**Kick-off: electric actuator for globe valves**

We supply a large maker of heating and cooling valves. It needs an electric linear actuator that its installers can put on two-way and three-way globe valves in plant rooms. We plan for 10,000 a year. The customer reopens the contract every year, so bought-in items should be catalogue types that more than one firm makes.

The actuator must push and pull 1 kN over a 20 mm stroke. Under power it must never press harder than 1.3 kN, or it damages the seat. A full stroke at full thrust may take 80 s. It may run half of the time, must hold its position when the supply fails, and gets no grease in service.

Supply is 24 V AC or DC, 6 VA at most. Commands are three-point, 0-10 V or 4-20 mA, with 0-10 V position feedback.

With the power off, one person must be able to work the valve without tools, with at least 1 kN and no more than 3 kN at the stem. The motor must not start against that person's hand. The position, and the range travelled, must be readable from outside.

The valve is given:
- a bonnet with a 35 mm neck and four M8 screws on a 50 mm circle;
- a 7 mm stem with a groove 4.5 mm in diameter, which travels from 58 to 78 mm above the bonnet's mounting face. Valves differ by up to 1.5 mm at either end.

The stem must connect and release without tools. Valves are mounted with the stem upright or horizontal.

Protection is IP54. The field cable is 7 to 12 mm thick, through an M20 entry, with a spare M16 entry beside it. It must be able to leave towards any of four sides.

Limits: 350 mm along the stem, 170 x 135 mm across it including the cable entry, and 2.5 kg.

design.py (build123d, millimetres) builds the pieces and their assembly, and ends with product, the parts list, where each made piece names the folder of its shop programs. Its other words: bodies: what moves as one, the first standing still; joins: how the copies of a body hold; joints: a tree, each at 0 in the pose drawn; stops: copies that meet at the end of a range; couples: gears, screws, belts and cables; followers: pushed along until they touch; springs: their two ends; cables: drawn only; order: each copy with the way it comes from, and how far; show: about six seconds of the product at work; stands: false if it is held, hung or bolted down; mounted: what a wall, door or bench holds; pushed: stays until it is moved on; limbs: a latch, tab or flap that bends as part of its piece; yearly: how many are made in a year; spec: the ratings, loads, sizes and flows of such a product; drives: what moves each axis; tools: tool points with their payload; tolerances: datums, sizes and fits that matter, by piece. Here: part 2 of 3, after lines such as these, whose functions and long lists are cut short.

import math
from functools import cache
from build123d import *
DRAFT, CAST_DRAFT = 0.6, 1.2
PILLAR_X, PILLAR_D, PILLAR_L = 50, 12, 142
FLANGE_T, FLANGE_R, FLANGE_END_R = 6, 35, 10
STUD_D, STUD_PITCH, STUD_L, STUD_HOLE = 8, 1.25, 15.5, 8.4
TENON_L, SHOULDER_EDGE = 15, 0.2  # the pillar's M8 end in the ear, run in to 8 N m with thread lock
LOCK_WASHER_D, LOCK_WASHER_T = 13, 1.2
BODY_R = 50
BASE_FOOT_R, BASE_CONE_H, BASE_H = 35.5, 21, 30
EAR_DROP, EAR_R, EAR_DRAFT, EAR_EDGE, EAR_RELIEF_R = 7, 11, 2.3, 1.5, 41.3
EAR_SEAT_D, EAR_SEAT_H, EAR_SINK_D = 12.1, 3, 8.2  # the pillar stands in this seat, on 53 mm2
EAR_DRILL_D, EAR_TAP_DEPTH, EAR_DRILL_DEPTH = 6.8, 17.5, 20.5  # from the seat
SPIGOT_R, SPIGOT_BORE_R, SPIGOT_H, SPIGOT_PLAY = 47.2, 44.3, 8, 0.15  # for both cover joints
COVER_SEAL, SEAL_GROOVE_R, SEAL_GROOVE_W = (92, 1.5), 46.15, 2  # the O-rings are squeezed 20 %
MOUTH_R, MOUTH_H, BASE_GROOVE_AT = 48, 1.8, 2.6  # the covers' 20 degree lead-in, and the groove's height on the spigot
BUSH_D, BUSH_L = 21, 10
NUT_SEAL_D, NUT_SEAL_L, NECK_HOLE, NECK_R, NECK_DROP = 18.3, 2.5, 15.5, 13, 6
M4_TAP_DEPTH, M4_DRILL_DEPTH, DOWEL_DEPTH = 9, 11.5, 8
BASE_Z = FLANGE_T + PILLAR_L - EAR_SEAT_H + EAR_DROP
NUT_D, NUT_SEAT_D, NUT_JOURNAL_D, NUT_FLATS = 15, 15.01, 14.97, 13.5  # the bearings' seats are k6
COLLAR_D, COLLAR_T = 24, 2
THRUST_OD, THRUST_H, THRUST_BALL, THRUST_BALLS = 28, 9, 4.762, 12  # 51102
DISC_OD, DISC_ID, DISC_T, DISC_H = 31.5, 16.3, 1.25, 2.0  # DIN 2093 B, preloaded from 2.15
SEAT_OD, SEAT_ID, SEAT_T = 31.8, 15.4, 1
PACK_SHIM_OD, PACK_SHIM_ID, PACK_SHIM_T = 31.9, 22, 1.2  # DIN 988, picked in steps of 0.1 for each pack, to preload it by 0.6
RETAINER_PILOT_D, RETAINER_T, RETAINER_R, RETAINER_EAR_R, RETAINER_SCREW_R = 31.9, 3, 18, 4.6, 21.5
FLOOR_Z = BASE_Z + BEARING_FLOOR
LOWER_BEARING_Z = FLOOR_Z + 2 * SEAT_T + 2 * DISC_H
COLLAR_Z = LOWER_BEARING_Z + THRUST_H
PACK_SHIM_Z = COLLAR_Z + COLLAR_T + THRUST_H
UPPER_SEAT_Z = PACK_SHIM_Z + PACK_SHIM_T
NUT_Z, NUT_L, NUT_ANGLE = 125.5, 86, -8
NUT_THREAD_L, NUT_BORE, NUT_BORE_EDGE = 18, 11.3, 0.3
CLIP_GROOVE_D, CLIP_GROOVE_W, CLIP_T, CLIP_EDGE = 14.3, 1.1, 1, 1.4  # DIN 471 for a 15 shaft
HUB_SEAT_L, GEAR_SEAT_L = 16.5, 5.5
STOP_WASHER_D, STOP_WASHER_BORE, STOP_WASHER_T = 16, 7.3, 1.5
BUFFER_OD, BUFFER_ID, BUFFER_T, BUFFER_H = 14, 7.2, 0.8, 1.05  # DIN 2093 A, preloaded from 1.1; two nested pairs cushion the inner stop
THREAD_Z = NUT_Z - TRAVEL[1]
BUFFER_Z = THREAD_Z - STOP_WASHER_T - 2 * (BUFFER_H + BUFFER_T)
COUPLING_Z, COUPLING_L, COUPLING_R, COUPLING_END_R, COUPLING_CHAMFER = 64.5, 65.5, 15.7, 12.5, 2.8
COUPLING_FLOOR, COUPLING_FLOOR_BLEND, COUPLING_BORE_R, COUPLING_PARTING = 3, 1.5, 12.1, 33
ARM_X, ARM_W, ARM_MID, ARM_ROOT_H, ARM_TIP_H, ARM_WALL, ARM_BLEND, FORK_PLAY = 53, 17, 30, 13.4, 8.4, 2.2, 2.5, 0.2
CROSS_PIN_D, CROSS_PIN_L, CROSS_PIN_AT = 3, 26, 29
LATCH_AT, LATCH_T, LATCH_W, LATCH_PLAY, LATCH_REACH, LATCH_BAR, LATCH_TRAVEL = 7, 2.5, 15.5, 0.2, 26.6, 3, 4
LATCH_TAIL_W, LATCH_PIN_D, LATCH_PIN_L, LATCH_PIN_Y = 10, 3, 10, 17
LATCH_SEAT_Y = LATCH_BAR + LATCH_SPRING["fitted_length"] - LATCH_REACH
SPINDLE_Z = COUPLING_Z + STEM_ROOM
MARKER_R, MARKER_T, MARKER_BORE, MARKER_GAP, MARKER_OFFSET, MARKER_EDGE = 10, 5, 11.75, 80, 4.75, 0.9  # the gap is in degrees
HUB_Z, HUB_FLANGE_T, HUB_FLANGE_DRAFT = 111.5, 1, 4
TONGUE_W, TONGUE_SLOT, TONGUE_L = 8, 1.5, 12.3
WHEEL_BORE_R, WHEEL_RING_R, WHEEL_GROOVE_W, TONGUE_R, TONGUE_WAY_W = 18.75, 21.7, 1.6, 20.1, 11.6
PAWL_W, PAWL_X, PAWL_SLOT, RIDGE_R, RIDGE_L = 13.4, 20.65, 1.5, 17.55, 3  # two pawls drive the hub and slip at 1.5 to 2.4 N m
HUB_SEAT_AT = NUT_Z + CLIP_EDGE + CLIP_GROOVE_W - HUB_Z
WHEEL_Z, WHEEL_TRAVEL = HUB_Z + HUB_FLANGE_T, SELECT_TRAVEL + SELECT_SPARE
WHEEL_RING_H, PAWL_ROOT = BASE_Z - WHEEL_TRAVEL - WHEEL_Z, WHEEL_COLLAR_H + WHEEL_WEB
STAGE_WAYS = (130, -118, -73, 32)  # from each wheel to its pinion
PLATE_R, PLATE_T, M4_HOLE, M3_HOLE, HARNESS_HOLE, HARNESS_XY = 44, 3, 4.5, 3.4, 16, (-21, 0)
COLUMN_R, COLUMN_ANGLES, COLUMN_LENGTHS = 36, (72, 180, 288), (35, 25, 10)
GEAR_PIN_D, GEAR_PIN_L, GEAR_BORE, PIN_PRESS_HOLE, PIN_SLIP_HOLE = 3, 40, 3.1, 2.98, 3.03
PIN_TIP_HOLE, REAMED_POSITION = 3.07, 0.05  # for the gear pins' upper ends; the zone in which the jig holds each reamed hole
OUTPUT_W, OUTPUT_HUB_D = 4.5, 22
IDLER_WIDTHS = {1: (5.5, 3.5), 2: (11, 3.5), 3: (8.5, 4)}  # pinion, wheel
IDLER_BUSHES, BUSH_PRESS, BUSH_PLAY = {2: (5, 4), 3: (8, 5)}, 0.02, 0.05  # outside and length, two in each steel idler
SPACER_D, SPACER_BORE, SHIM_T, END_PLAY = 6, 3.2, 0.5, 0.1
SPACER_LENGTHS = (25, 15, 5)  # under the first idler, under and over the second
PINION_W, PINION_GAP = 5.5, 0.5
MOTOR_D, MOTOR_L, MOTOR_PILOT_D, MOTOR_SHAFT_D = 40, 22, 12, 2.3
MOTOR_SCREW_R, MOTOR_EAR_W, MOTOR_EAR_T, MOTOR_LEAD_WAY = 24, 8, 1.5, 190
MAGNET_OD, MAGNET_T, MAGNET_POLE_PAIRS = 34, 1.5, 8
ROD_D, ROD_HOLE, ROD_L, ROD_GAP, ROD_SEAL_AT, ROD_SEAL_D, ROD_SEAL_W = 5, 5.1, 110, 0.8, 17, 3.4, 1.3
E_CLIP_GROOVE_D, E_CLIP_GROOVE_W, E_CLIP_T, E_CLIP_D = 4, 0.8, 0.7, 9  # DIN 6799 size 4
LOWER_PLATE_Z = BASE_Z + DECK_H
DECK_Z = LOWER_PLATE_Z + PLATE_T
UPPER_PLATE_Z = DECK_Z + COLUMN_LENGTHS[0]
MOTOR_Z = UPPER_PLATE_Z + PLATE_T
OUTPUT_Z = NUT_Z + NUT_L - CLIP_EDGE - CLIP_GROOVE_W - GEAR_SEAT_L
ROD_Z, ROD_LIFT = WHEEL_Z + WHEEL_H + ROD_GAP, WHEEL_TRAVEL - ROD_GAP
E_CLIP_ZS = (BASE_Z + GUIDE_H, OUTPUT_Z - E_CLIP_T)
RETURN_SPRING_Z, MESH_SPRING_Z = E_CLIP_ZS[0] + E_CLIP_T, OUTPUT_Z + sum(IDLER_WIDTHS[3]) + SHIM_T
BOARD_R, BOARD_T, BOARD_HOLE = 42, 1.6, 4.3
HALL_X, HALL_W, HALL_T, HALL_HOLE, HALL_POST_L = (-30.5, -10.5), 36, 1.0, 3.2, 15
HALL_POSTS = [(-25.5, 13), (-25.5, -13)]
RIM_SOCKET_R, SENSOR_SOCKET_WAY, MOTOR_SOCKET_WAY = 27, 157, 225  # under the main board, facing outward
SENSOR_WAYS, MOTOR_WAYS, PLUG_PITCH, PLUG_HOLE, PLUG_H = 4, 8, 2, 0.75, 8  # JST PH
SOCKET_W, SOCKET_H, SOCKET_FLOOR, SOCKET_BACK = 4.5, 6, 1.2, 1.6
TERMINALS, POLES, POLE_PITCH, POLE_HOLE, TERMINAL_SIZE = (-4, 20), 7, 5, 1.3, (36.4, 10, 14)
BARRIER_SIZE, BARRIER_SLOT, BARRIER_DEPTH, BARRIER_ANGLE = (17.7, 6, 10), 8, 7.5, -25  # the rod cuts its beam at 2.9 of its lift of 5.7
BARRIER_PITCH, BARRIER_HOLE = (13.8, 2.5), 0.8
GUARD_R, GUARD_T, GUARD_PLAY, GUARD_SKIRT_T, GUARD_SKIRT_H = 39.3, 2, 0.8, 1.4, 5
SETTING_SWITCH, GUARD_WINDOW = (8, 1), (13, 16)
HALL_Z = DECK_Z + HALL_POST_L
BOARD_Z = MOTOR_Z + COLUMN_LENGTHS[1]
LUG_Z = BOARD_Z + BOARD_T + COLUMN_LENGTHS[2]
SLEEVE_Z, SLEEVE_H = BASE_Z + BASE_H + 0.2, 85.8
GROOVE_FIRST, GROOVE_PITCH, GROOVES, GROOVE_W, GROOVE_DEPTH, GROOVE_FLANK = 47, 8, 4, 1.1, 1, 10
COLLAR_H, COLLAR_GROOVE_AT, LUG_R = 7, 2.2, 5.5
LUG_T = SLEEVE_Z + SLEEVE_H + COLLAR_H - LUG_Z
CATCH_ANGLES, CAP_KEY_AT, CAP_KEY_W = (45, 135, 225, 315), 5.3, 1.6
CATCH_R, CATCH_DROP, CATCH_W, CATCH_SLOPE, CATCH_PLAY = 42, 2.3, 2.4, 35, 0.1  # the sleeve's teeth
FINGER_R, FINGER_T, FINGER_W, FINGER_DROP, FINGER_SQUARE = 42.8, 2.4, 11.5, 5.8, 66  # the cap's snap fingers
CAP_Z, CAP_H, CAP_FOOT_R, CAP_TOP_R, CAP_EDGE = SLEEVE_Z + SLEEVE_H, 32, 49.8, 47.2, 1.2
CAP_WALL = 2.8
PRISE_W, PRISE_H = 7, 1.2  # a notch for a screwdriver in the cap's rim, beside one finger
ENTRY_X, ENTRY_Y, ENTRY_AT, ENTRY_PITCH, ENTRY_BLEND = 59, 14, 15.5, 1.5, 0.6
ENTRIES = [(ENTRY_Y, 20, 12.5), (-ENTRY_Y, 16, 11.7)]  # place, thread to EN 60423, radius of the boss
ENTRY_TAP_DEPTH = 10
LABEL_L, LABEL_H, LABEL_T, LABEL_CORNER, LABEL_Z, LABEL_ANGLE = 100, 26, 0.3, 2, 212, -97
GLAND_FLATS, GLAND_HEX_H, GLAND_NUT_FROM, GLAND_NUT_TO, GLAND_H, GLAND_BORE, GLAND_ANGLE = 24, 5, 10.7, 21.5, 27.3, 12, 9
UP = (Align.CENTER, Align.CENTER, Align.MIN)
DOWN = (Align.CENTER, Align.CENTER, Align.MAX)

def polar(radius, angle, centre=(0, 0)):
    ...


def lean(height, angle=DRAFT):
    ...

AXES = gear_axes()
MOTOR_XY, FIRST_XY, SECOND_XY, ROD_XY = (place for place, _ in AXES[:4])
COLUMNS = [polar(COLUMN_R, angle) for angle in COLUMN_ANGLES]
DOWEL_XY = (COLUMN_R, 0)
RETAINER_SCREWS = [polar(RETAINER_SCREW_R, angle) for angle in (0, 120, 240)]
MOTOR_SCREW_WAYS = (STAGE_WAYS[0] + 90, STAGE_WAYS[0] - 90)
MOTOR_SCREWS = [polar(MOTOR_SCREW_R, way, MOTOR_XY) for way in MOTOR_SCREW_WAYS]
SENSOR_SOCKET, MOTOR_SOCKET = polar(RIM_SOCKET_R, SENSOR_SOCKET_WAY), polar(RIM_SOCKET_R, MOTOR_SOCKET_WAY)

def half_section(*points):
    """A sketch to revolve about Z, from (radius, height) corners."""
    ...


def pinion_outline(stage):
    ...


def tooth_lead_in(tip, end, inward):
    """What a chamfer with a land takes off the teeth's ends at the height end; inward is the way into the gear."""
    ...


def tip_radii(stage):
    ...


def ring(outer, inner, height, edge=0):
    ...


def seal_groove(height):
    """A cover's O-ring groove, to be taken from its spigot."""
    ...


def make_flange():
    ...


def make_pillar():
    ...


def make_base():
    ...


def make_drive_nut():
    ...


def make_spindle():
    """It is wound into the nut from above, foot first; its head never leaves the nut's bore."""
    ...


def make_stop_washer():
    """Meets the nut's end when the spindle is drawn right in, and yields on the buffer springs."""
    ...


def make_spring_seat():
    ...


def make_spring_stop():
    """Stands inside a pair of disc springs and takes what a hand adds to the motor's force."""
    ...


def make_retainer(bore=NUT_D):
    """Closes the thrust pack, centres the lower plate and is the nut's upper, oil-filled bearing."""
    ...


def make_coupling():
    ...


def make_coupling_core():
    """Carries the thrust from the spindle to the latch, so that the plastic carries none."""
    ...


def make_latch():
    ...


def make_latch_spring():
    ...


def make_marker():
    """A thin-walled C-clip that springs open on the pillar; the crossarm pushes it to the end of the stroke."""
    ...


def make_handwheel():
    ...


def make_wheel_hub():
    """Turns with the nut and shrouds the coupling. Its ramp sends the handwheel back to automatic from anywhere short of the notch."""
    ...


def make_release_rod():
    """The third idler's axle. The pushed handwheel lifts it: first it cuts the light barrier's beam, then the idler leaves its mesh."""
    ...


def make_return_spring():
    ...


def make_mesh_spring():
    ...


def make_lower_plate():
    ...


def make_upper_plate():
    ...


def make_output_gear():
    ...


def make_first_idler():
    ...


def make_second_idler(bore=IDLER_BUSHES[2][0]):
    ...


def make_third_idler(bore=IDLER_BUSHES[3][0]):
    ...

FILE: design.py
def make_motor_pinion():
    """Slides on the motor's plain shaft and is bonded there. The bore is drawn at the shaft's size and reamed 0.02 wider, for the adhesive."""
    with BuildPart() as pinion:
        extrude(pinion_outline(0), PINION_W, dir=(0, 0, 1))
        add(tooth_lead_in(tip_radii(0)[0], 0, 1), mode=Mode.SUBTRACT)
        Hole(MOTOR_SHAFT_D / 2)
    return pinion.part


# ---------------------------------------------------------------- boards

def row(centre, count, pitch, angle=90):
    """The pins of a connector, in order along the angle."""
    return [polar((k - (count - 1) / 2) * pitch, angle, centre) for k in range(count)]


TERMINAL_PINS = row(TERMINALS, POLES, POLE_PITCH, 0)
MOTOR_PINS, SENSOR_PINS = row(MOTOR_SOCKET, MOTOR_WAYS, PLUG_PITCH, MOTOR_SOCKET_WAY - 90), row(SENSOR_SOCKET, SENSOR_WAYS, PLUG_PITCH, SENSOR_SOCKET_WAY - 90)
HALL_PINS = row(HARNESS_XY, SENSOR_WAYS, PLUG_PITCH)
BARRIER_PINS = [pin for end in row(ROD_XY, 2, BARRIER_PITCH[0], BARRIER_ANGLE) for pin in row(end, 2, BARRIER_PITCH[1], BARRIER_ANGLE + 90)]


def make_main_board():
    with BuildPart() as board:
        Cylinder(BOARD_R, BOARD_T, align=UP)
        for places, d in ((COLUMNS, BOARD_HOLE), (TERMINAL_PINS, POLE_HOLE), (BARRIER_PINS, BARRIER_HOLE), (MOTOR_PINS + SENSOR_PINS, PLUG_HOLE)):
            with Locations(*places):
                Hole(d / 2)
    return board.part


def make_hall_board():
    with BuildPart() as board:
        with BuildSketch():
            with Locations((sum(HALL_X) / 2, 0)):
                Rectangle(HALL_X[1] - HALL_X[0], HALL_W)
        extrude(amount=HALL_T)
        for places, d in ((HALL_POSTS, HALL_HOLE), (HALL_PINS, PLUG_HOLE)):
            with Locations(*places):
                Hole(d / 2)
    return board.part


def guard_window():
    with BuildPart() as window:
        with BuildSketch(Plane.XY.offset(-GUARD_SKIRT_H)):
            with Locations(TERMINALS):
                RectangleRounded(*[size + 2 * GUARD_PLAY for size in TERMINAL_SIZE[:2]], GUARD_PLAY)
        extrude(amount=GUARD_SKIRT_H + GUARD_T, taper=-1)
    return window.part


def make_board_guard():
    """Covers the electronics and leaves the terminals and the setting switch open."""
    skirt = GUARD_PLAY + GUARD_SKIRT_T
    with BuildPart() as guard:
        with BuildSketch() as plate:
            Circle(GUARD_R)
            with Locations(*COLUMNS):
                Circle(LUG_R)
            fillet(plate.vertices(), 1)
            with Locations(SETTING_SWITCH):
                RectangleRounded(*GUARD_WINDOW, 2, mode=Mode.SUBTRACT)
            with Locations(*COLUMNS):
                Circle(M4_HOLE / 2, mode=Mode.SUBTRACT)
        extrude(amount=GUARD_T)
        with BuildSketch():  # a skirt round the terminals
            with Locations(TERMINALS):
                RectangleRounded(*[size + 2 * skirt for size in TERMINAL_SIZE[:2]], skirt)
        extrude(amount=-GUARD_SKIRT_H, taper=1)
        add(guard_window(), mode=Mode.SUBTRACT)
    return guard.part


# ---------------------------------------------------------------- covers

def make_sleeve():
    top, bore, lug = SLEEVE_H + COLLAR_H, SPIGOT_R + SPIGOT_PLAY, LUG_Z - SLEEVE_Z
    tooth, knee, root = SLEEVE_H - CATCH_DROP, SLEEVE_H - 5, SPIGOT_R - CATCH_R
    with BuildPart() as sleeve:
        revolve(half_section((MOUTH_R, 0), (BODY_R - 0.3, 0), (BODY_R, 0.3), (BODY_R, SLEEVE_H - 0.3), (BODY_R - 0.3, SLEEVE_H), (SPIGOT_R, SLEEVE_H),
                             (SPIGOT_R, top - 1.2), (SPIGOT_R - 0.7, top), (SPIGOT_BORE_R + 0.2, top), (SPIGOT_BORE_R + 0.1, lug), (SPIGOT_BORE_R + 0.2, SLEEVE_H - 1.5), (bore - lean(knee), knee),
                             (bore, MOUTH_H)), Axis.Z)
        with BuildSketch(Plane.XZ):
            with Locations(*[(BODY_R, GROOVE_FIRST + k * GROOVE_PITCH) for k in range(GROOVES)]):
                Trapezoid(GROOVE_W + 4 * lean(GROOVE_DEPTH, GROOVE_FLANK), 2 * GROOVE_DEPTH, 90 - GROOVE_FLANK, rotation=90)
        revolve(axis=Axis.Z, mode=Mode.SUBTRACT)
        with BuildSketch(Plane.XY.offset(lug)):  # lugs for the three inner screws
            for angle in COLUMN_ANGLES:
                SlotCenterPoint(polar(BODY_R, angle), polar(COLUMN_R, angle), 2 * LUG_R)
            Circle(SPIGOT_BORE_R + 1.2, mode=Mode.INTERSECT)
            with Locations(*COLUMNS):
                Circle(M4_HOLE / 2, mode=Mode.SUBTRACT)
        extrude(amount=LUG_T)
        for angle in CATCH_ANGLES:  # teeth and notches that take the cap in four positions
            with BuildSketch(Plane.XZ.rotated((0, 0, angle))):
                Polygon((CATCH_R, tooth), (SPIGOT_R, tooth - lean(root, CATCH_SLOPE)), (SPIGOT_R - 1, tooth + root), (CATCH_R, tooth + 1), align=None)
            extrude(amount=CATCH_W / 2, both=True)
            with Locations(Location((*polar(SPIGOT_R - 1, angle), SLEEVE_H + CAP_KEY_AT - 0.2), (0, 0, angle))):
                Box(6, CAP_KEY_W + 0.4, COLLAR_H, align=UP, mode=Mode.SUBTRACT)
        revolve(seal_groove(SLEEVE_H + COLLAR_GROOVE_AT), Axis.Z, mode=Mode.SUBTRACT)
    return sleeve.part


def cap_room():
    """The cap's inside: the seal's lead-in and bore, and the room for the cable."""
    bore, roof = SPIGOT_R + SPIGOT_PLAY, CAP_H - CAP_WALL
    with BuildPart() as room:
        revolve(half_section((0, 0), (MOUTH_R, 0), (bore, MOUTH_H), (bore - lean(COLLAR_H - MOUTH_H), COLLAR_H),
                             (CAP_TOP_R - CAP_WALL + 0.2, roof), (0, roof)), Axis.Z)
        fillet(room.edges().group_by(Axis.Z)[-1], 1)
        with BuildSketch(Plane.XY.offset(CAP_KEY_AT)):  # four keys
            with PolarLocations(SPIGOT_R + 0.5, len(CATCH_ANGLES), CATCH_ANGLES[0]):
                Rectangle(4.6, CAP_KEY_W)
        extrude(amount=roof - CAP_KEY_AT, taper=-DRAFT, mode=Mode.SUBTRACT)
    return room.part


def snap_fingers():
    """Four fingers that hang from the cap's roof."""
    inner, floor, root = FINGER_R - FINGER_T, CATCH_R - CATCH_PLAY, CAP_H - CAP_WALL
    ledge = -CATCH_DROP - CATCH_PLAY
    barb = ledge - lean(FINGER_R - floor, CATCH_SLOPE)
    with BuildPart() as fingers:
        revolve(half_section((inner, -FINGER_DROP), (floor - 0.3, -FINGER_DROP), (FINGER_R, barb - 0.4), (FINGER_R, barb), (floor, ledge), (floor, floor - FINGER_R),
                             (FINGER_R, 0), (FINGER_R + lean(root), root), (inner - lean(root + FINGER_DROP), root)), Axis.Z)
        with BuildSketch(Plane.XY.offset(-FINGER_DROP)):
            Rectangle(FINGER_SQUARE, FINGER_SQUARE)
        extrude(amount=root + FINGER_DROP, taper=-DRAFT, mode=Mode.INTERSECT)
        with BuildSketch(Plane.XY.offset(-FINGER_DROP)):  # a land along each edge
            with PolarLocations(FINGER_R, len(CATCH_ANGLES), CATCH_ANGLES[0]):
                Rectangle(4 * FINGER_T, FINGER_W)
        extrude(amount=root + FINGER_DROP, taper=-DRAFT, mode=Mode.INTERSECT)
    return fingers.part


def prise_notch():
    with BuildPart() as notch:
        with Locations(Location((*polar(SPIGOT_R, CATCH_ANGLES[1]), 0), (0, 0, CATCH_ANGLES[1]))):
            Box(2 * (BODY_R - SPIGOT_R), PRISE_W, PRISE_H, align=UP)
    return notch.part


def make_cap(tapped=True):
    with BuildPart() as cap:
        Cone(CAP_FOOT_R, CAP_TOP_R, CAP_H, align=UP)
        fillet(cap.edges().group_by(Axis.Z)[-1], CAP_EDGE)
        for y, thread, boss in ENTRIES:
            with Locations(Location((ENTRY_X, y, ENTRY_AT), (0, 90, 0))):
                Cone(boss + lean(BODY_R / 2), boss, BODY_R / 2, align=DOWN)
                fillet(cap.edges(Select.NEW), ENTRY_BLEND)
                Cone((thread - ENTRY_PITCH) / 2 - lean(BODY_R / 2), (thread - ENTRY_PITCH) / 2, BODY_R / 2, align=DOWN, mode=Mode.SUBTRACT)
                if tapped:
                    Hole(thread / 2, ENTRY_TAP_DEPTH)
        add(cap_room(), mode=Mode.SUBTRACT)
        add(prise_notch(), mode=Mode.SUBTRACT)
        add(snap_fingers())
    return cap.part


def make_rating_plate():
    """Self-adhesive film, as it lies on the sleeve, centred on +X."""
    middle = BODY_R + LABEL_T / 2
    half = LABEL_L / 2 / middle
    with BuildPart() as plate:
        with BuildSketch(Plane.XZ.rotated((0, 0, -math.degrees(half)))):
            with Locations((middle, 0)):
                Rectangle(LABEL_T, LABEL_H)
        revolve(axis=Axis.Z, revolution_arc=2 * math.degrees(half))
        fillet([edge for edge in plate.edges() if edge.length < 2 * LABEL_T], LABEL_CORNER)
    return plate.part


# ---------------------------------------------------------------- bought parts

def hexagon(flats, start, height, both=False):
    """A hexagon with its corners turned off at the top, or at both ends."""
    corner, edge = flats / math.sqrt(3) + 0.01, 0.06 * flats
    with BuildPart() as part:
        revolve(half_section((0, start), (flats / 2 - 0.05 if both else corner - 0.05, start), (corner, start + edge), (corner, start + height - edge),
                             (flats / 2 - 0.05, start + height), (0, start + height)), Axis.Z)
        with BuildSketch(Plane.XY.offset(start)):
            RegularPolygon(flats / 2, 6, major_radius=False)
        extrude(amount=height, mode=Mode.INTERSECT)
    return part.part


def make_pillar_nut():
    with BuildPart() as nut:
        add(hexagon(13, 0, 6.8, both=True))
        Hole(STUD_D / 2)
    return nut.part


def make_screw(d, length, head_d, head_h, key):
    """ISO 7380 button head screw."""
    with BuildPart() as screw:
        with BuildSketch(Plane.XZ):
            with BuildLine():
                Polyline((0.2 * head_d, head_h), (0, head_h), (0, -length), (0.39 * d, -length), (d / 2, 0.12 * d - length), (d / 2, 0), (head_d / 2, 0), (head_d / 2, 0.15 * head_h))
                RadiusArc((head_d / 2, 0.15 * head_h), (0.2 * head_d, head_h), -0.55 * head_d)
            make_face()
        revolve(axis=Axis.Z)
        with BuildSketch(Plane.XY.offset(head_h)):
            RegularPolygon(key / 2, 6, major_radius=False)
        extrude(amount=-0.6 * head_h, mode=Mode.SUBTRACT)
    return screw.part


def make_standoff(d, pitch, flats, length):
    """Male-female; the stud and the tapped hole are both 2 d long."""
    with BuildPart() as standoff:
        Cylinder(0.59 * flats, length, align=UP)
        chamfer(standoff.edges().filter_by(GeomType.CIRCLE), 0.08 * flats)
        with BuildSketch():
            RegularPolygon(flats / 2, 6, major_radius=False, rotation=30)
        extrude(amount=length, mode=Mode.INTERSECT)
        revolve(half_section((0, 0), (0, -2 * d), (d / 2 - 0.6 * pitch, -2 * d), (d / 2, 0.6 * pitch - 2 * d), (d / 2, -1.5 * pitch),
                             (d / 2 - 0.65 * pitch, -1.5 * pitch), (d / 2 - 0.65 * pitch, 0)), Axis.Z)
        with Locations((0, 0, length)):
            Hole(d / 2, 2 * d)
    return standoff.part


def make_hall_standoff():
    """Tapped M3 right through."""
    with BuildPart() as standoff:
        add(hexagon(5.5, 0, HALL_POST_L, both=True))
        Hole(1.5)
    return standoff.part


def make_idler_bush(number, axle):
    """ISO 2795, r7 outside for an H7 seat. Once both bushes are pressed into an idler, a mandrel sizes their bores in line."""
    outside, length = IDLER_BUSHES[number]
    return ring(outside + BUSH_PRESS, axle + BUSH_PLAY, length, 0.2)


def make_grommet():
    waist, bore, lip, barb = HARNESS_HOLE / 2, HARNESS_HOLE / 2 - 2, 1.5, 0.6
    with BuildPart() as grommet:
        revolve(half_section((bore, -lip), (waist - barb, -lip), (waist + barb, 0), (waist, 0), (waist, PLATE_T), (waist + lip, PLATE_T),
                             (waist + lip, PLATE_T + lip), (bore, PLATE_T + lip)), Axis.Z)
        fillet(grommet.edges().group_by(Axis.Z)[-1], 1.2)
    return grommet.part


def make_dowel(length):
    with BuildPart() as dowel:
        Cylinder(GEAR_PIN_D / 2, length, align=UP)
        chamfer(dowel.edges().filter_by(GeomType.CIRCLE), 0.3)
    return dowel.part


def make_spring_pin(d, length):
    with BuildPart() as pin:
        Cylinder(d / 2, length, align=DOWN)
        chamfer(pin.edges().filter_by(GeomType.CIRCLE), 0.1 * d)
        Hole(0.3 * d)
        with Locations((0, -d / 2)):
            Box(0.12 * d, d, length, align=DOWN, mode=Mode.SUBTRACT)
    return pin.part


def make_o_ring(bore, cord):
    with BuildPart() as seal:
        Torus((bore + cord) / 2, cord / 2)
    return seal.part


def make_circlip():
    inner = CLIP_GROOVE_D / 2
    with BuildPart() as clip:
        with BuildSketch():
            with Locations((0, 0.45)):
                Circle(inner + 1.75)
            with GridLocations(6.7, 1, 2, 1):
                Rectangle(3.4, 2 * inner, align=(Align.CENTER, Align.MAX))
            Circle(inner + 3.6, mode=Mode.INTERSECT)
            Circle(inner, mode=Mode.SUBTRACT)
            Rectangle(3.3, 2 * inner, align=(Align.CENTER, Align.MAX), mode=Mode.SUBTRACT)
            with Locations((-3.35, -8.4), (3.35, -8.4)):
                Circle(0.85, mode=Mode.SUBTRACT)
        extrude(amount=CLIP_T)
    return clip.part


def make_e_clip():
    with BuildPart() as clip:
        with BuildSketch():
            Circle(E_CLIP_D / 2)
            Circle(E_CLIP_GROOVE_D / 2, mode=Mode.SUBTRACT)
            Rectangle(E_CLIP_D, 0.85 * E_CLIP_GROOVE_D, align=(Align.MIN, Align.CENTER), mode=Mode.SUBTRACT)
        extrude(amount=E_CLIP_T)
    return clip.part


def make_thrust_washer(bore, outside):
    with BuildPart() as washer:
        add(ring(outside, bore, (THRUST_H - 0.55 * THRUST_BALL) / 2))
        with Locations((0, 0, THRUST_H / 2 + 0.02 * THRUST_BALL - 0.02)):
            Torus((NUT_D + THRUST_OD) / 4, 0.52 * THRUST_BALL, mode=Mode.SUBTRACT)
    return washer.part


def make_thrust_balls():
    track = (NUT_D + THRUST_OD) / 4
    with BuildPart() as balls:
        Cylinder(track + 0.58 * THRUST_BALL, 0.35 * THRUST_BALL)
        Hole(track - 0.58 * THRUST_BALL)
        with PolarLocations(track, THRUST_BALLS):
            Sphere(THRUST_BALL / 2)
    return balls.part


def make_disc_spring(outside, bore, thickness, height):
    with BuildPart() as disc:
        revolve(half_section((outside / 2, 0), (outside / 2, thickness), (bore / 2, height), (bore / 2, height - thickness)), Axis.Z)
    return disc.part


def make_nut_plug():
    r = NUT_BORE / 2 + 0.04
    with BuildPart() as plug:
        revolve(half_section((0, 1), (r + 0.8, 1), (r + 0.8, 0), (r, 0), (r, -5), (r - 0.4, -6), (r - 1, -6), (r - 1, 0), (0, 0)), Axis.Z)
    return plug.part


def make_motor_stator():
    with BuildPart() as stator:
        Cylinder(MOTOR_D / 2, MOTOR_L, align=UP)
        chamfer(stator.edges().group_by(Axis.Z)[-1], 0.8)
        with BuildSketch():
            SlotCenterToCenter(2 * MOTOR_SCREW_R, MOTOR_EAR_W, rotation=MOTOR_SCREW_WAYS[0])
        extrude(amount=MOTOR_EAR_T)
        Cylinder(MOTOR_PILOT_D / 2 - 0.01, 2, align=DOWN)
        with Locations((0, 0, 5)):
            Cylinder(9.4, MOTOR_L - 9, align=UP, mode=Mode.SUBTRACT)
        with Locations((0, 0, -2)):
            Cylinder(MOTOR_SHAFT_D / 2 + 0.02, MOTOR_L + 1, align=UP, mode=Mode.SUBTRACT)
        with Locations(*[polar(MOTOR_SCREW_R, way) for way in MOTOR_SCREW_WAYS]):
            Hole(M3_HOLE / 2)
        with Locations(Location((*polar(MOTOR_D / 2 - 0.5, MOTOR_LEAD_WAY), 4), (0, 0, MOTOR_LEAD_WAY))):  # the lead's grommet
            Box(3, 7, 5)
    return stator.part


def make_motor_rotor():
    with BuildPart() as rotor:
        with Locations((0, 0, -PLATE_T - PINION_GAP - PINION_W)):
            Cylinder(MOTOR_SHAFT_D / 2, PLATE_T + PINION_GAP + PINION_W + MOTOR_L - 1.5, align=UP)
        with Locations((0, 0, 5.1)):
            Cylinder(9, MOTOR_L - 9.2, align=UP)
    return rotor.part


SIDEWAYS = Pos(0.25, 0, SOCKET_W / 2) * Rot(0, 90, 0) * Rot(0, 0, 180)  # from an upright JST socket to one that opens toward +X


def make_socket(ways, sideways=False):
    """JST PH header with its pins along Y; the slot in one wall keys the plug."""
    length = (ways - 1) * PLUG_PITCH + 3.9
    with BuildPart() as socket:
        with Locations(SIDEWAYS if sideways else Location()):
            Box(SOCKET_W, length, SOCKET_H, align=UP)
            if sideways:
                Box(SOCKET_W, length, SOCKET_BACK, align=DOWN)
            with Locations((0, 0, SOCKET_FLOOR)):
                Box(SOCKET_W - 1, length - 1, SOCKET_H, align=UP, mode=Mode.SUBTRACT)
                Box(3, 2.2, SOCKET_H, align=(Align.MIN, Align.CENTER, Align.MIN), mode=Mode.SUBTRACT)
        with Locations(*row((0, 0), ways, PLUG_PITCH)):
            Cylinder(0.3, 3.4, align=DOWN)
    return socket.part


def make_plug(ways):
    length = (ways - 1) * PLUG_PITCH + 2.9
    with BuildPart() as plug:
        with Locations((0, 0, SOCKET_FLOOR)):
            Box(SOCKET_W - 0.96, length + 0.04, PLUG_H - SOCKET_FLOOR, align=UP)
            Box(SOCKET_W / 2, 2, PLUG_H - SOCKET_FLOOR, align=(Align.MIN, Align.CENTER, Align.MIN))
        with Locations((0, 0, PLUG_H)):
            Box(SOCKET_W - 0.2, length + 1, 1, align=DOWN)
    return plug.part


def make_terminal_block():
    """The row lies along X; the wires are pushed in from above, each beside its release button."""
    with BuildPart() as block:
        Box(*TERMINAL_SIZE, align=UP)
        with Locations(*row((0, 0), POLES, POLE_PITCH, 0)):
            with Locations((0, -2, TERMINAL_SIZE[2])):
                CounterSinkHole(1.8, 2.2, 10, 60)
            with Locations((0, 2.6, TERMINAL_SIZE[2])):
                Box(3, 2.6, 1, align=DOWN, mode=Mode.SUBTRACT)
            Cylinder(0.5, 3.5, align=DOWN)
    return block.part


def make_light_barrier():
    """Slotted optical switch, standing on z = 0 with its pins below; the beam runs along X, 2.2 under its tips."""
    with BuildPart() as barrier:
        Box(*BARRIER_SIZE, align=UP)
        with Locations((0, 0, BARRIER_SIZE[2])):
            Box(BARRIER_SLOT, BARRIER_SIZE[1], BARRIER_DEPTH, align=DOWN, mode=Mode.SUBTRACT)
        with GridLocations(*BARRIER_PITCH, 2, 2):
            Cylinder(0.28, 3.4, align=DOWN)
    return barrier.part


def make_gland_body():
    r, bore = ENTRIES[0][1] / 2, GLAND_BORE / 2
    with BuildPart() as body:
        add(hexagon(GLAND_FLATS, 0, GLAND_HEX_H))
        revolve(half_section((0, -8), (r - 0.7, -8), (r, -7.3), (r, GLAND_NUT_TO - 3), (0, GLAND_NUT_TO - 3)), Axis.Z)
        for k in range(4):  # the open turns of the dome nut's thread
            z = GLAND_HEX_H + 0.1 + k * ENTRY_PITCH
            revolve(half_section((r, z), (r, z + 1.2), (r - 0.8, z + 0.6)), Axis.Z, mode=Mode.SUBTRACT)
        revolve(half_section((r, 0), (r + 1.8, 0), (r + 1.8, 1.2), (r, 1.2)), Axis.Z, mode=Mode.SUBTRACT)
        Hole(bore + 0.5)
        with Locations((0, 0, GLAND_NUT_TO)):
            Hole(bore + 2, GLAND_NUT_TO - GLAND_NUT_FROM)
    return body.part


def make_gland_nut():
    height, r = GLAND_NUT_TO - GLAND_NUT_FROM, GLAND_FLATS / 2
    with BuildPart() as nut:
        add(hexagon(GLAND_FLATS, GLAND_NUT_FROM, height))
        with Locations((0, 0, GLAND_NUT_FROM)):  # grip flutes on every other flat
            with PolarLocations(r + 0.1, 3, 90):
                with GridLocations(1, 1.1, 1, 10):
                    Cylinder(0.4, height, align=UP, mode=Mode.SUBTRACT)
        with BuildSketch(Plane.XZ):
            with BuildLine():
                Polyline((8.2, GLAND_H), (0, GLAND_H), (0, GLAND_NUT_TO), (r - 0.5, GLAND_NUT_TO))
                RadiusArc((r - 0.5, GLAND_NUT_TO), (8.2, GLAND_H), -7)
            make_face()
        revolve(axis=Axis.Z)
        revolve(half_section((0, GLAND_NUT_FROM), (ENTRIES[0][1] / 2, GLAND_NUT_FROM), (ENTRIES[0][1] / 2, GLAND_NUT_TO - 1), (GLAND_BORE / 2 + 2, GLAND_NUT_TO + 1),
                             (GLAND_BORE / 2 + 0.3, GLAND_H - 2), (GLAND_BORE / 2 + 0.3, GLAND_H), (0, GLAND_H)), Axis.Z, mode=Mode.SUBTRACT)
    return nut.part


def make_gland_seal():
    bore = GLAND_BORE / 2
    with BuildPart() as seal:
        revolve(half_section((bore, GLAND_NUT_FROM), (bore + 2, GLAND_NUT_FROM), (bore + 2, GLAND_NUT_TO + 1), (bore + 0.3, GLAND_H - 2), (bore, GLAND_H - 2)), Axis.Z)
    return seal.part


def make_gland_stopper():
    """Closes the gland until a cable is fitted."""
    with BuildPart() as stopper:
        with Locations((0, 0, GLAND_H)):
            Cylinder(8, 4, align=UP)
            fillet(stopper.edges().group_by(Axis.Z)[-1], 0.8)
            Cylinder(GLAND_BORE / 2, 14, align=DOWN)
    return stopper.part


def make_blanking_plug():
    r = ENTRIES[1][1] / 2
    with BuildPart() as plug:
        revolve(half_section((0, 2), (r + 1.7, 2), (r + 2.3, 1.4), (r + 2.3, 0), (r + 1.8, 0), (r + 1.8, 1.2), (r, 1.2), (r, -6.3), (r - 0.7, -7),
                             (r - 2.5, -7), (r - 2.5, 0), (0, 0)), Axis.Z)
        add(hexagon(14, 2, 4.6))
    return plug.part


# ---------------------------------------------------------------- assembly

POSE = Pos(0, 0, BODY_R) * Rot(-90, 0, 0)


def at(z, xy=(0, 0), angle=0, flip=False):
    return POSE * Pos(*xy, z) * Rot(0, 0, angle) * Rot(180 * flip, 0, 0)


def point(z, xy=(0, 0)):
    return list(at(z, xy).position)


def way(x, y, z):
    return list((POSE * Pos(x, y, z)).position - POSE.position)


def entry(y, angle=0, out=0):
    return at(CAP_Z + ENTRY_AT, (ENTRY_X + out, y)) * Rot(0, 90, 0) * Rot(0, 0, angle)


LATCH_Z = COUPLING_Z + LATCH_AT
FIRST_Z, SECOND_Z = (DECK_Z + length + END_PLAY for length in SPACER_LENGTHS[:2])
RIM_SOCKETS = [at(BOARD_Z, SENSOR_SOCKET, SENSOR_SOCKET_WAY, True), at(BOARD_Z, MOTOR_SOCKET, MOTOR_SOCKET_WAY, True)]
PILLARS = [(PILLAR_X, 0), (-PILLAR_X, 0)]

if __name__ == "__main__":
    pillar, pillar_nut, lock_washer = make_pillar(), make_pillar_nut(), ring(LOCK_WASHER_D, STUD_HOLE, LOCK_WASHER_T, 0.2)
    seat, circlip, e_clip, marker = make_spring_seat(), make_circlip(), make_e_clip(), make_marker()
    disc, buffer = make_disc_spring(DISC_OD, DISC_ID, DISC_T, DISC_H), make_disc_spring(BUFFER_OD, BUFFER_ID, BUFFER_T, BUFFER_H)
    housing_washer, shaft_washer, balls = make_thrust_washer(NUT_D + 1, THRUST_OD), make_thrust_washer(NUT_D, THRUST_OD - 0.2), make_thrust_balls()
    screw, small_screw = make_screw(4, 12, 7.6, 2.2, 2.5), make_screw(3, 6, 5.7, 1.65, 2)
    gear_spacer, board_standoff, cover_standoff = (make_standoff(4, 0.7, 7, length) for length in COLUMN_LENGTHS)
    hall_standoff, gear_pin, cover_seal = make_hall_standoff(), make_dowel(GEAR_PIN_L), make_o_ring(*COVER_SEAL)
    sensor_plug = make_plug(SENSOR_WAYS)
    idler_bush, rod_bush = make_idler_bush(2, GEAR_PIN_D), make_idler_bush(3, ROD_D)
    spring_stop, disc_pairs = make_spring_stop(), (FLOOR_Z + SEAT_T, UPPER_SEAT_Z + SEAT_T)
    assembly = Compound(children=[
        at(0) * make_flange(),  # Flange-1
        *[at(FLANGE_T, xy) * pillar for xy in PILLARS],  # Pillar
        *[at(-LOCK_WASHER_T, xy) * lock_washer for xy in PILLARS],  # Lock washer
        *[at(-LOCK_WASHER_T, xy, 0, True) * pillar_nut for xy in PILLARS],  # Pillar nut
        at(BASE_Z) * make_base(),  # Base-1

        at(FLOOR_Z - BUSH_L - NUT_SEAL_L / 2) * make_o_ring(14.5, 2),  # Nut seal-1
        at(FLOOR_Z - BUSH_L) * ring(BUSH_D, NUT_D, BUSH_L, 0.4),  # Radial bush-1
        *[at(z) * seat for z in (FLOOR_Z, LOWER_BEARING_Z - SEAT_T, UPPER_SEAT_Z)],  # Spring seat
        *[at(z + k * 2 * DISC_H, flip=k) * disc for z in disc_pairs for k in (0, 1)],  # Disc spring
        *[at(z) * spring_stop for z in disc_pairs],  # Spring stop
        *[place * housing_washer for place in (at(LOWER_BEARING_Z), at(PACK_SHIM_Z, flip=True))],  # Thrust housing washer
        *[at(z) * balls for z in (LOWER_BEARING_Z + THRUST_H / 2, PACK_SHIM_Z - THRUST_H / 2)],  # Thrust balls
        *[place * shaft_washer for place in (at(COLLAR_Z, flip=True), at(COLLAR_Z + COLLAR_T))],  # Thrust shaft washer
        at(PACK_SHIM_Z) * ring(PACK_SHIM_OD, PACK_SHIM_ID, PACK_SHIM_T),  # Pack shim-1
        at(NUT_Z, angle=NUT_ANGLE) * make_drive_nut(),  # Drive nut-1
        at(NUT_Z + NUT_L) * make_nut_plug(),  # Nut plug-1
        at(DECK_Z) * make_retainer(),  # Retainer-1
        *[at(DECK_Z + RETAINER_T, xy) * screw for xy in RETAINER_SCREWS],  # Retainer screw
        at(HUB_Z, angle=NUT_ANGLE) * make_wheel_hub(),  # Wheel hub-1
        at(WHEEL_Z, angle=NUT_ANGLE) * make_handwheel(),  # Handwheel-1
        *[at(z, angle=NUT_ANGLE) * circlip for z in (HUB_Z + HUB_SEAT_AT - CLIP_T, OUTPUT_Z + GEAR_SEAT_L)],  # Circlip
        at(COUPLING_Z) * make_coupling(),  # Coupling-1
        at(COUPLING_Z + COUPLING_FLOOR) * make_coupling_core(),  # Coupling core-1
        at(SPINDLE_Z) * make_spindle(),  # Spindle-1
        at(COUPLING_Z + CROSS_PIN_AT, (0, COUPLING_R - 0.2)) * Rot(-90, 0, 0) * make_spring_pin(CROSS_PIN_D, CROSS_PIN_L),  # Cross pin-1
        *[at(BUFFER_Z + k * BUFFER_T) * buffer for k in (0, 1)],  # Buffer spring
        *[at(THREAD_Z - STOP_WASHER_T - k * BUFFER_T, flip=True) * buffer for k in (1, 0)],  # Buffer spring
        at(THREAD_Z - STOP_WASHER_T) * make_stop_washer(),  # Stop washer-1
        at(LATCH_Z) * make_latch(),  # Latch-1
        at(LATCH_Z + (LATCH_T + LATCH_PIN_L) / 2, (0, LATCH_PIN_Y), 180) * make_spring_pin(LATCH_PIN_D, LATCH_PIN_L),  # Latch pin-1
        at(LATCH_Z + LATCH_T / 2, (0, LATCH_SEAT_Y)) * Rot(90, 0, 0) * make_latch_spring(),  # Latch spring-1
        *[at(COUPLING_Z + ARM_MID + top, PILLARS[1], flip=True) * marker for top in (MARKER_OFFSET + MARKER_T, -MARKER_OFFSET)],  # Marker
        at(LOWER_PLATE_Z - DOWEL_DEPTH, DOWEL_XY) * make_dowel(10),  # Plate dowel-1
        at(LOWER_PLATE_Z) * make_lower_plate(),  # Lower plate-1
        *[at(LOWER_PLATE_Z, xy) * gear_pin for xy in (FIRST_XY, SECOND_XY)],  # Gear pin
        at(OUTPUT_Z, angle=NUT_ANGLE) * make_output_gear(),  # Output gear-1
        at(OUTPUT_Z + OUTPUT_W) * ring(MAGNET_OD, OUTPUT_HUB_D + 0.1, MAGNET_T),  # Ring magnet-1
        at(ROD_Z, ROD_XY) * make_release_rod(),  # Release rod-1
        at(ROD_Z + ROD_SEAL_AT + ROD_SEAL_W / 2, ROD_XY) * make_o_ring(3.2, 1),  # Rod seal-1
        *[at(z, ROD_XY, STAGE_WAYS[3] + 180) * e_clip for z in E_CLIP_ZS],  # E-clip
        at(RETURN_SPRING_Z, ROD_XY) * make_return_spring(),  # Return spring-1
        at(OUTPUT_Z, *AXES[3]) * make_third_idler(),  # Third idler-1
        *[at(OUTPUT_Z + end * sum(IDLER_WIDTHS[3]), ROD_XY, flip=end) * rod_bush for end in (0, 1)],  # Rod bush
        at(MESH_SPRING_Z - SHIM_T, ROD_XY) * ring(2 * ROD_D, ROD_D + 0.05, SHIM_T),  # Rod shim-1
        at(MESH_SPRING_Z, ROD_XY) * make_mesh_spring(),  # Mesh spring-1
        at(SECOND_Z, *AXES[2]) * make_second_idler(),  # Second idler-1
        *[at(SECOND_Z + end * sum(IDLER_WIDTHS[2]), SECOND_XY, flip=end) * idler_bush for end in (0, 1)],  # Idler bush
        at(FIRST_Z, *AXES[1]) * make_first_idler(),  # First idler-1
        at(DECK_Z, FIRST_XY) * ring(SPACER_D, SPACER_BORE, SPACER_LENGTHS[0]),  # Long spacer-1
        at(DECK_Z, SECOND_XY) * ring(SPACER_D, SPACER_BORE, SPACER_LENGTHS[1]),  # Middle spacer-1
        at(UPPER_PLATE_Z, SECOND_XY, flip=True) * ring(SPACER_D, SPACER_BORE, SPACER_LENGTHS[2]),  # Short spacer-1
        at(UPPER_PLATE_Z, FIRST_XY, flip=True) * ring(SPACER_D, GEAR_PIN_D + 0.05, SHIM_T),  # Shim-1
        *[at(DECK_Z, xy) * gear_spacer for xy in COLUMNS],  # Plate standoff
        at(UPPER_PLATE_Z) * make_upper_plate(),  # Upper plate-1
        at(UPPER_PLATE_Z, HARNESS_XY) * make_grommet(),  # Grommet-1
        at(MOTOR_Z, MOTOR_XY) * make_motor_stator(),  # Motor stator-1
        at(MOTOR_Z, MOTOR_XY) * make_motor_rotor(),  # Motor rotor-1
        at(UPPER_PLATE_Z - PINION_GAP - PINION_W, *AXES[0]) * make_motor_pinion(),  # Motor pinion-1
        *[at(MOTOR_Z + MOTOR_EAR_T, xy) * small_screw for xy in MOTOR_SCREWS],  # Small screw
        *[at(DECK_Z, xy) * hall_standoff for xy in HALL_POSTS],  # Hall standoff
        at(HALL_Z) * make_hall_board(),  # Hall board-1
        *[at(HALL_Z + HALL_T, xy) * small_screw for xy in HALL_POSTS],  # Small screw
        *[at(LOWER_PLATE_Z, xy, flip=True) * small_screw for xy in HALL_POSTS],  # Small screw
        at(HALL_Z + HALL_T, HARNESS_XY) * make_socket(SENSOR_WAYS),  # Hall socket-1
        RIM_SOCKETS[0] * make_socket(SENSOR_WAYS, True),  # Sensor socket-1
        *[place * sensor_plug for place in (at(HALL_Z + HALL_T, HARNESS_XY), RIM_SOCKETS[0] * SIDEWAYS)],  # Sensor plug
        *[at(MOTOR_Z, xy) * board_standoff for xy in COLUMNS],  # Board standoff
        at(BOARD_Z) * make_main_board(),  # Main board-1
        RIM_SOCKETS[1] * make_socket(MOTOR_WAYS, True),  # Motor socket-1
        RIM_SOCKETS[1] * SIDEWAYS * make_plug(MOTOR_WAYS),  # Motor plug-1
        at(BOARD_Z + BOARD_T, TERMINALS) * make_terminal_block(),  # Terminal block-1
        at(BOARD_Z, ROD_XY, BARRIER_ANGLE, True) * make_light_barrier(),  # Manual switch-1
        *[at(BOARD_Z + BOARD_T, xy) * cover_standoff for xy in COLUMNS],  # Sleeve standoff
        *[at(z + SEAL_GROOVE_W / 2) * cover_seal for z in (BASE_Z + BASE_H + BASE_GROOVE_AT, CAP_Z + COLLAR_GROOVE_AT)],  # Cover seal
        at(SLEEVE_Z) * make_sleeve(),  # Sleeve-1
        at(LABEL_Z, angle=LABEL_ANGLE) * make_rating_plate(),  # Rating plate-1
        at(LUG_Z + LUG_T) * make_board_guard(),  # Board guard-1
        *[at(LUG_Z + LUG_T + GUARD_T, xy) * screw for xy in COLUMNS],  # Sleeve screw
        at(CAP_Z) * make_cap(),  # Cap-1
        entry(ENTRY_Y, out=0.6) * make_o_ring(20, 1.5),  # Gland O-ring-1
        entry(ENTRY_Y, GLAND_ANGLE) * make_gland_body(),  # Gland body-1
        entry(ENTRY_Y) * make_gland_seal(),  # Gland seal-1
        entry(ENTRY_Y, GLAND_ANGLE - 20) * make_gland_nut(),  # Gland nut-1
        entry(ENTRY_Y) * make_gland_stopper(),  # Gland stopper-1
        entry(-ENTRY_Y, out=0.6) * make_o_ring(16, 1.5),  # Plug O-ring-1
        entry(-ENTRY_Y, -GLAND_ANGLE) * make_blanking_plug(),  # Blanking plug-1
    ])


def made(folder, material, finish, **more):
    return {"folder": folder, "material": material, "finish": finish, **more}


def bought(name, material, finish, grams, **more):
    return {"bought": name, "material": material, "finish": finish, "grams": grams, **more}


def thread(male, d, pitch, start, end, xy=(0, 0)):
    return {"male": male, "d": d, "pitch": pitch, "from": [*xy, start], "to": [*xy, end]}


def standoff(d, pitch, flats, length, grams):
    return bought(f"male-female hexagon standoff M{d} x {length} + {2 * d}, {flats} across flats, brass", "brass", "brass", grams,
                  threads=[thread(True, d, pitch, -1.5 * pitch, -2 * d), thread(False, d, pitch, length, length - 2 * d)])


def copies(name, count):
    return [f"{name}-{k + 1}" for k in range(count)]


def put(names, direction=None, travel=0, **more):
    return {"put": names if isinstance(names, list) else [names], **({"from": direction, "travel": travel} if direction else {}), **more}


def joint(name, kind, on, moves, place, axis, **more):
    return {"name": name, "type": kind, "on": on, "moves": moves, "at": place, "axis": axis, **more}


def tongue(name, side):
    return {"name": name, "of": "Handwheel-1", "at": point(WHEEL_Z + TONGUE_L, polar(side * (TONGUE_R + 0.8), NUT_ANGLE + 90)), "axis": way(*polar(side, NUT_ANGLE), 0), "range": [0, 4],
            "box": [[-TONGUE_W / 2 - 0.3, min(side * 17, side * 23), -1], [TONGUE_W / 2 + 0.3, max(side * 17, side * 23), TONGUE_L]]}


def pawl(name, side):
    return {"name": name, "of": "Handwheel-1", "at": point(WHEEL_Z + PAWL_ROOT, polar(side * (PAWL_X - 1), NUT_ANGLE)), "axis": way(*polar(side, NUT_ANGLE + 90), 0), "range": [0, 2.8],
            "box": [[min(side * 17, side * PAWL_X), -PAWL_W / 2, PAWL_ROOT], [max(side * 17, side * PAWL_X), PAWL_W / 2, WHEEL_RING_H + 1]]}


def jig_reamed(reamed, *datums):
    """A gear plate's reamed holes, placed from its underside and two of its holes."""
    return {"datums": [[0, COLUMN_R, 0], *[[*xy, PLATE_T / 2] for xy in datums]],
            "features": [{"at": [*xy, PLATE_T / 2], "size": "H7", "position": REAMED_POSITION} for xy, _, _ in reamed]}


def to_rim_socket(angle):
    """A flat cable's way out to the rim, up, and back into its plug."""
    return [["frame", point(BOARD_Z - 15, polar(BOARD_R - 7, angle)), way(*polar(1, angle), 0)], ["frame", point(BOARD_Z - 8.5, polar(BOARD_R - 0.5, angle)), ABOVE],
            ["frame", point(BOARD_Z - SOCKET_W / 2, polar(RIM_SOCKET_R + PLUG_H + 0.25, angle)), way(*polar(-1, angle), 0)]]


ABOVE, BELOW, FRONT, BACK, SIDE = way(0, 0, 1), way(0, 0, -1), way(0, -1, 0), way(0, 1, 0), way(1, 0, 0)
OUTWARD = way(*polar(1, STAGE_WAYS[3]), 0)
MOTOR = "brushless DC motor 40 x 22 with Hall sensors and plain shaft, 18 V 5 W, 20 mN m at 2400 rpm"
THRUST = "thrust ball bearing 51102, 15 x 28 x 9"
GLAND = "cable gland M20 x 1.5 with stopper, cable 7 to 12 mm, nylon, IP68"

product = {
    "name": "Linear valve actuator, 24 V, 1 kN",
    "yearly": 10000,
    "pieces": {
        "Flange": made("flange", "mild steel S235", "zinc steel"),
        "Pillar": made("pillar", "free-cutting steel 11SMnPb30", "zinc steel",
                       threads=[thread(True, STUD_D, STUD_PITCH, -2 * STUD_PITCH, -STUD_L), thread(True, STUD_D, STUD_PITCH, PILLAR_L + 2 * STUD_PITCH, PILLAR_L + TENON_L)]),
        "Base": made("base", "aluminium A380", "cast aluminium",
                     threads=[thread(False, STUD_D, STUD_PITCH, EAR_SEAT_H - EAR_DROP, EAR_SEAT_H - EAR_DROP + EAR_TAP_DEPTH, xy) for xy in PILLARS]),
        "Spring seat": made("spring_seat", "spring steel", "blackened steel"),
        "Spring stop": made("spring_stop", "alloy steel 42CrMo4", "blackened steel"),  # a rigid ring, loaded only above the cut-off force
        "Drive nut": made("drive_nut", "brass C360", "brass"),
        "Retainer": made("retainer", "sintered steel", "sintered steel"),
        "Wheel hub": made("wheel_hub", "acetal (POM)", "#16171a plastic"),
        "Handwheel": made("handwheel", "PA6-GF30", "#0e0f12 plastic"),
        "Coupling": made("coupling", "PA6-GF30", "#2b2e36 plastic"),
        "Coupling core": made("coupling_core", "free-cutting steel 11SMnPb30", "zinc steel"),
        "Spindle": made("spindle", "stainless steel 303", "stainless steel"),
        "Stop washer": made("stop_washer", "spring steel", "blackened steel"),
        "Latch": made("latch", "stainless steel 420", "stainless steel"),
        "Latch spring": made("latch_spring", "stainless steel 304", "stainless steel"),
        "Marker": made("marker", "acetal (POM)", "#d5221a plastic", flexible=True),  # drawn free: it springs open by 0.25 on the pillar
        "Lower plate": made("lower_plate", "galvanised steel DX51D", "zinc steel"),
        "Upper plate": made("upper_plate", "galvanised steel DX51D", "zinc steel"),
        "Output gear": made("output_gear", "sintered steel", "sintered steel"),
        "Third idler": made("third_idler", "sintered steel", "sintered steel"),
        "Second idler": made("second_idler", "sintered steel", "sintered steel"),
        "First idler": made("first_idler", "acetal (POM)", "white plastic"),
        "Motor pinion": made("motor_pinion", "brass C360", "brass"),
        "Release rod": made("release_rod", "stainless steel 303", "stainless steel"),
        "Return spring": made("return_spring", "stainless steel 304", "stainless steel"),
        "Mesh spring": made("mesh_spring", "stainless steel 304", "stainless steel"),
        "Hall board": made("hall_board", "FR4", "green"),
        "Main board": made("main_board", "FR4", "green"),
        "Board guard": made("board_guard", "PC", "clear"),
        "Sleeve": made("sleeve", "PC-ABS", "#1b1d22 plastic"),
        "Rating plate": made("rating_plate", "PET", "#cfd3de plastic"),
        "Cap": made("cap", "PC-ABS", "#8e1f27 plastic"),
        "Pillar nut": {"bought": "ISO4032 M8"},
        "Lock washer": bought("serrated safety washer M8, 8.4 x 13 x 1.2", "spring steel", "zinc steel", 0.7),
        "Nut seal": {"bought": "ORING 14.5x2", "material": "rubber NBR"},
        "Nut plug": bought("push-in sealing plug for an 11.3 bore, polyethylene", "LDPE", "black plastic", 0.3),
        "Rod seal": {"bought": "ORING 3.2x1", "material": "rubber NBR"},
        "Cover seal": {"bought": "ORING 92x1.5", "material": "rubber NBR"},
        "Gland O-ring": {"bought": "ORING 20x1.5", "material": "rubber NBR"},
        "Plug O-ring": {"bought": "ORING 16x1.5", "material": "rubber NBR"},
        "Radial bush": bought("sintered bronze bush 15 x 21 x 10", "sintered bronze SINT-A50, oil-soaked", "bronze", 11.2),
        "Disc spring": bought("disc spring DIN 2093 B, 31.5 x 16.3 x 1.25, 1910 N", "spring steel 51CrV4", "phosphated, dark grey", 5.6),
        "Buffer spring": bought("disc spring DIN 2093 A, 14 x 7.2 x 0.8, 797 N", "spring steel 51CrV4", "phosphated, dark grey", 0.7),
        "Pack shim": bought("shim ring 22 x 32 x 1.2, steel, DIN 988", "steel", "bright steel", 4),
        # The two washers and the caged balls are the three parts of one bearing.
        "Thrust housing washer": bought(THRUST, "bearing steel 100Cr6", "ground steel", 8.9),
        "Thrust balls": bought(THRUST, "bearing steel 100Cr6", "bright steel", 6),
        "Thrust shaft washer": bought(THRUST, "bearing steel 100Cr6", "ground steel", 9.1),
        "Circlip": bought("shaft circlip DIN 471 15 x 1, groove 14.3 x 1.1", "spring steel", "blackened spring steel", 0.7, flexible=True),
        "E-clip": {"bought": "DIN6799 4"},
        "Cross pin": bought("slotted spring pin ISO 8752 3 x 26, heavy duty, 6.32 kN", "spring steel", "oiled spring steel", 0.9),
        "Latch pin": bought("slotted spring pin ISO 8752 3 x 10, heavy duty, 6.32 kN", "spring steel", "oiled spring steel", 0.3),
        # The screws are class 10.9, zinc-plated, with a locking patch on the thread
        "Retainer screw": {"bought": "ISO7380 M4x12"},
        "Sleeve screw": {"bought": "ISO7380 M4x12"},
        "Small screw": {"bought": "ISO7380 M3x6"},
        "Plate dowel": {"bought": "ISO2338 3x10"},
        "Gear pin": bought("hardened dowel pin 3 m6 x 40, steel, ISO 8734", "bearing steel 100Cr6", "ground steel", 2.2),
        "Long spacer": bought("spacer tube 6 x 3.2 x 25, steel", "steel", "zinc steel", 4.0),
        "Middle spacer": bought("spacer tube 6 x 3.2 x 15, steel", "steel", "zinc steel", 2.4),
        "Short spacer": bought("spacer tube 6 x 3.2 x 5, steel", "steel", "zinc steel", 0.8),
        "Idler bush": bought("sintered bronze bush 3 x 5 x 4, ISO 2795", "sintered bronze SINT-A50, oil-soaked", "bronze", 0.3),
        "Rod bush": bought("sintered bronze bush 5 x 8 x 5, ISO 2795", "sintered bronze SINT-A50, oil-soaked", "bronze", 1),
        "Grommet": bought("push-in rubber grommet 19 x 12 x 6, groove 16 x 3", "rubber NBR", "black rubber", 0.9),
        "Shim": bought("shim ring 3 x 6 x 0.5, steel, DIN 988", "steel", "bright steel", 0.1),
        "Rod shim": bought("shim ring 5 x 10 x 0.5, steel, DIN 988", "steel", "bright steel", 0.2),
        "Plate standoff": standoff(4, 0.7, 7, COLUMN_LENGTHS[0], 12.6),
        "Board standoff": standoff(4, 0.7, 7, COLUMN_LENGTHS[1], 9),
        "Sleeve standoff": standoff(4, 0.7, 7, COLUMN_LENGTHS[2], 3.6),
        "Hall standoff": bought(f"female-female hexagon standoff M3 x {HALL_POST_L}, 5.5 across flats, brass", "brass", "brass", 2.6, threads=[thread(False, 3, 0.5, 0, HALL_POST_L)]),
        "Ring magnet": bought("ferrite encoder ring magnet 34 x 22 x 1.5, 16 poles on its face", "ferrite", "dark grey", 3),
        "Motor stator": bought(MOTOR, "steel", "zinc steel", 120),
        "Motor rotor": bought(MOTOR, "steel", "bright steel", 25),
        "Motor socket": bought("JST PH socket, side entry, 8 ways, 2 A", "PA6", "white plastic", 0.5),
        "Motor plug": bought("JST PH plug, 8 ways, 2 A", "PA6", "white plastic", 0.5),
        "Sensor socket": bought("JST PH socket, side entry, 4 ways, 2 A", "PA6", "white plastic", 0.3),
        "Hall socket": bought("JST PH socket, top entry, 4 ways, 2 A", "PA6", "white plastic", 0.3),
        "Sensor plug": bought("JST PH plug, 4 ways, 2 A", "PA6", "white plastic", 0.3),
        "Terminal block": bought("push-in terminal block, top entry, 7 poles, pcb 5.00 mm, 2.5 mm2, 300 V, 10 A", "PA6", "green plastic", 7.5),
        "Manual switch": bought("slotted light barrier with phototransistor and board pins, slot 8, 17.7 x 6 x 10, 30 V 20 mA", "PC", "black plastic", 0.6),
        "Gland body": bought(GLAND, "PA6", "#c3c8cf plastic", 6.5, threads=[thread(True, 20, ENTRY_PITCH, 0, -8)]),
        "Gland seal": bought(GLAND, "rubber NBR", "black rubber", 1.6),
        "Gland nut": bought(GLAND, "PA6", "#c3c8cf plastic", 4.2),
        "Gland stopper": bought(GLAND, "PA6", "#c3c8cf plastic", 2.5),
        "Blanking plug": bought("blanking plug M16 x 1.5, hexagon head, nylon", "PA6", "#c3c8cf plastic", 2.2, threads=[thread(True, 16, ENTRY_PITCH, 0, -7)]),
    },
    "bodies": {
        "frame": ["Base-1"],
        "ram": ["Coupling-1", "Coupling core-1", "Spindle-1", "Cross pin-1", "Stop washer-1", *copies("Buffer spring", 4), "Latch spring-1"],
        "latch": ["Latch-1", "Latch pin-1"],
        "nut": ["Drive nut-1", "Nut plug-1", "Wheel hub-1", "Output gear-1", "Ring magnet-1", *copies("Circlip", 2), *copies("Thrust shaft washer", 2), *copies("Thrust balls", 2)],
        "handwheel": ["Handwheel-1"],
        "rod": ["Release rod-1", "Rod seal-1", "Return spring-1", *copies("E-clip", 2)],
        "idler seat": ["Rod shim-1", "Mesh spring-1"],
        "third idler": ["Third idler-1", *copies("Rod bush", 2)],
        "second idler": ["Second idler-1", *copies("Idler bush", 2)],
        "first idler": ["First idler-1"],
        "rotor": ["Motor rotor-1", "Motor pinion-1"],
        "upper marker": ["Marker-1"],
        "lower marker": ["Marker-2"],
    },
    # The pillars are thread-locked. The output gear is bonded on its flats, so that the magnet follows the nut's float without play.
    "joins": [
        ["Pillar-1", "Base-1", "glue"], ["Pillar-2", "Base-1", "glue"], ["Output gear-1", "Drive nut-1", "glue"], ["Nut plug-1", "Drive nut-1", "press"],
        ["Radial bush-1", "Base-1", "press"], ["Plate dowel-1", "Base-1", "press"],
        ["Thrust shaft washer-1", "Drive nut-1", "press"], ["Thrust shaft washer-2", "Drive nut-1", "press"],
        ["Gear pin-1", "Lower plate-1", "press"], ["Gear pin-2", "Lower plate-1", "press"],
        ["Cross pin-1", "Coupling core-1", "press"], ["Cross pin-1", "Spindle-1", "press"], ["Latch pin-1", "Latch-1", "press"],
        ["Idler bush-1", "Second idler-1", "press"], ["Idler bush-2", "Second idler-1", "press"],
        ["Rod bush-1", "Third idler-1", "press"], ["Rod bush-2", "Third idler-1", "press"], ["Ring magnet-1", "Output gear-1", "glue"],
        ["Motor pinion-1", "Motor rotor-1", "glue"],
        ["Hall socket-1", "Hall board-1", "solder"], ["Sensor socket-1", "Main board-1", "solder"], ["Motor socket-1", "Main board-1", "solder"],
        ["Terminal block-1", "Main board-1", "solder"], ["Manual switch-1", "Main board-1", "solder"],
        ["Sensor plug-1", "Hall socket-1", "press"], ["Sensor plug-2", "Sensor socket-1", "press"], ["Motor plug-1", "Motor socket-1", "press"],
        ["Grommet-1", "Upper plate-1", "snap"], ["Rating plate-1", "Sleeve-1", "glue"], ["Cap-1", "Sleeve-1", "snap"],
    ],
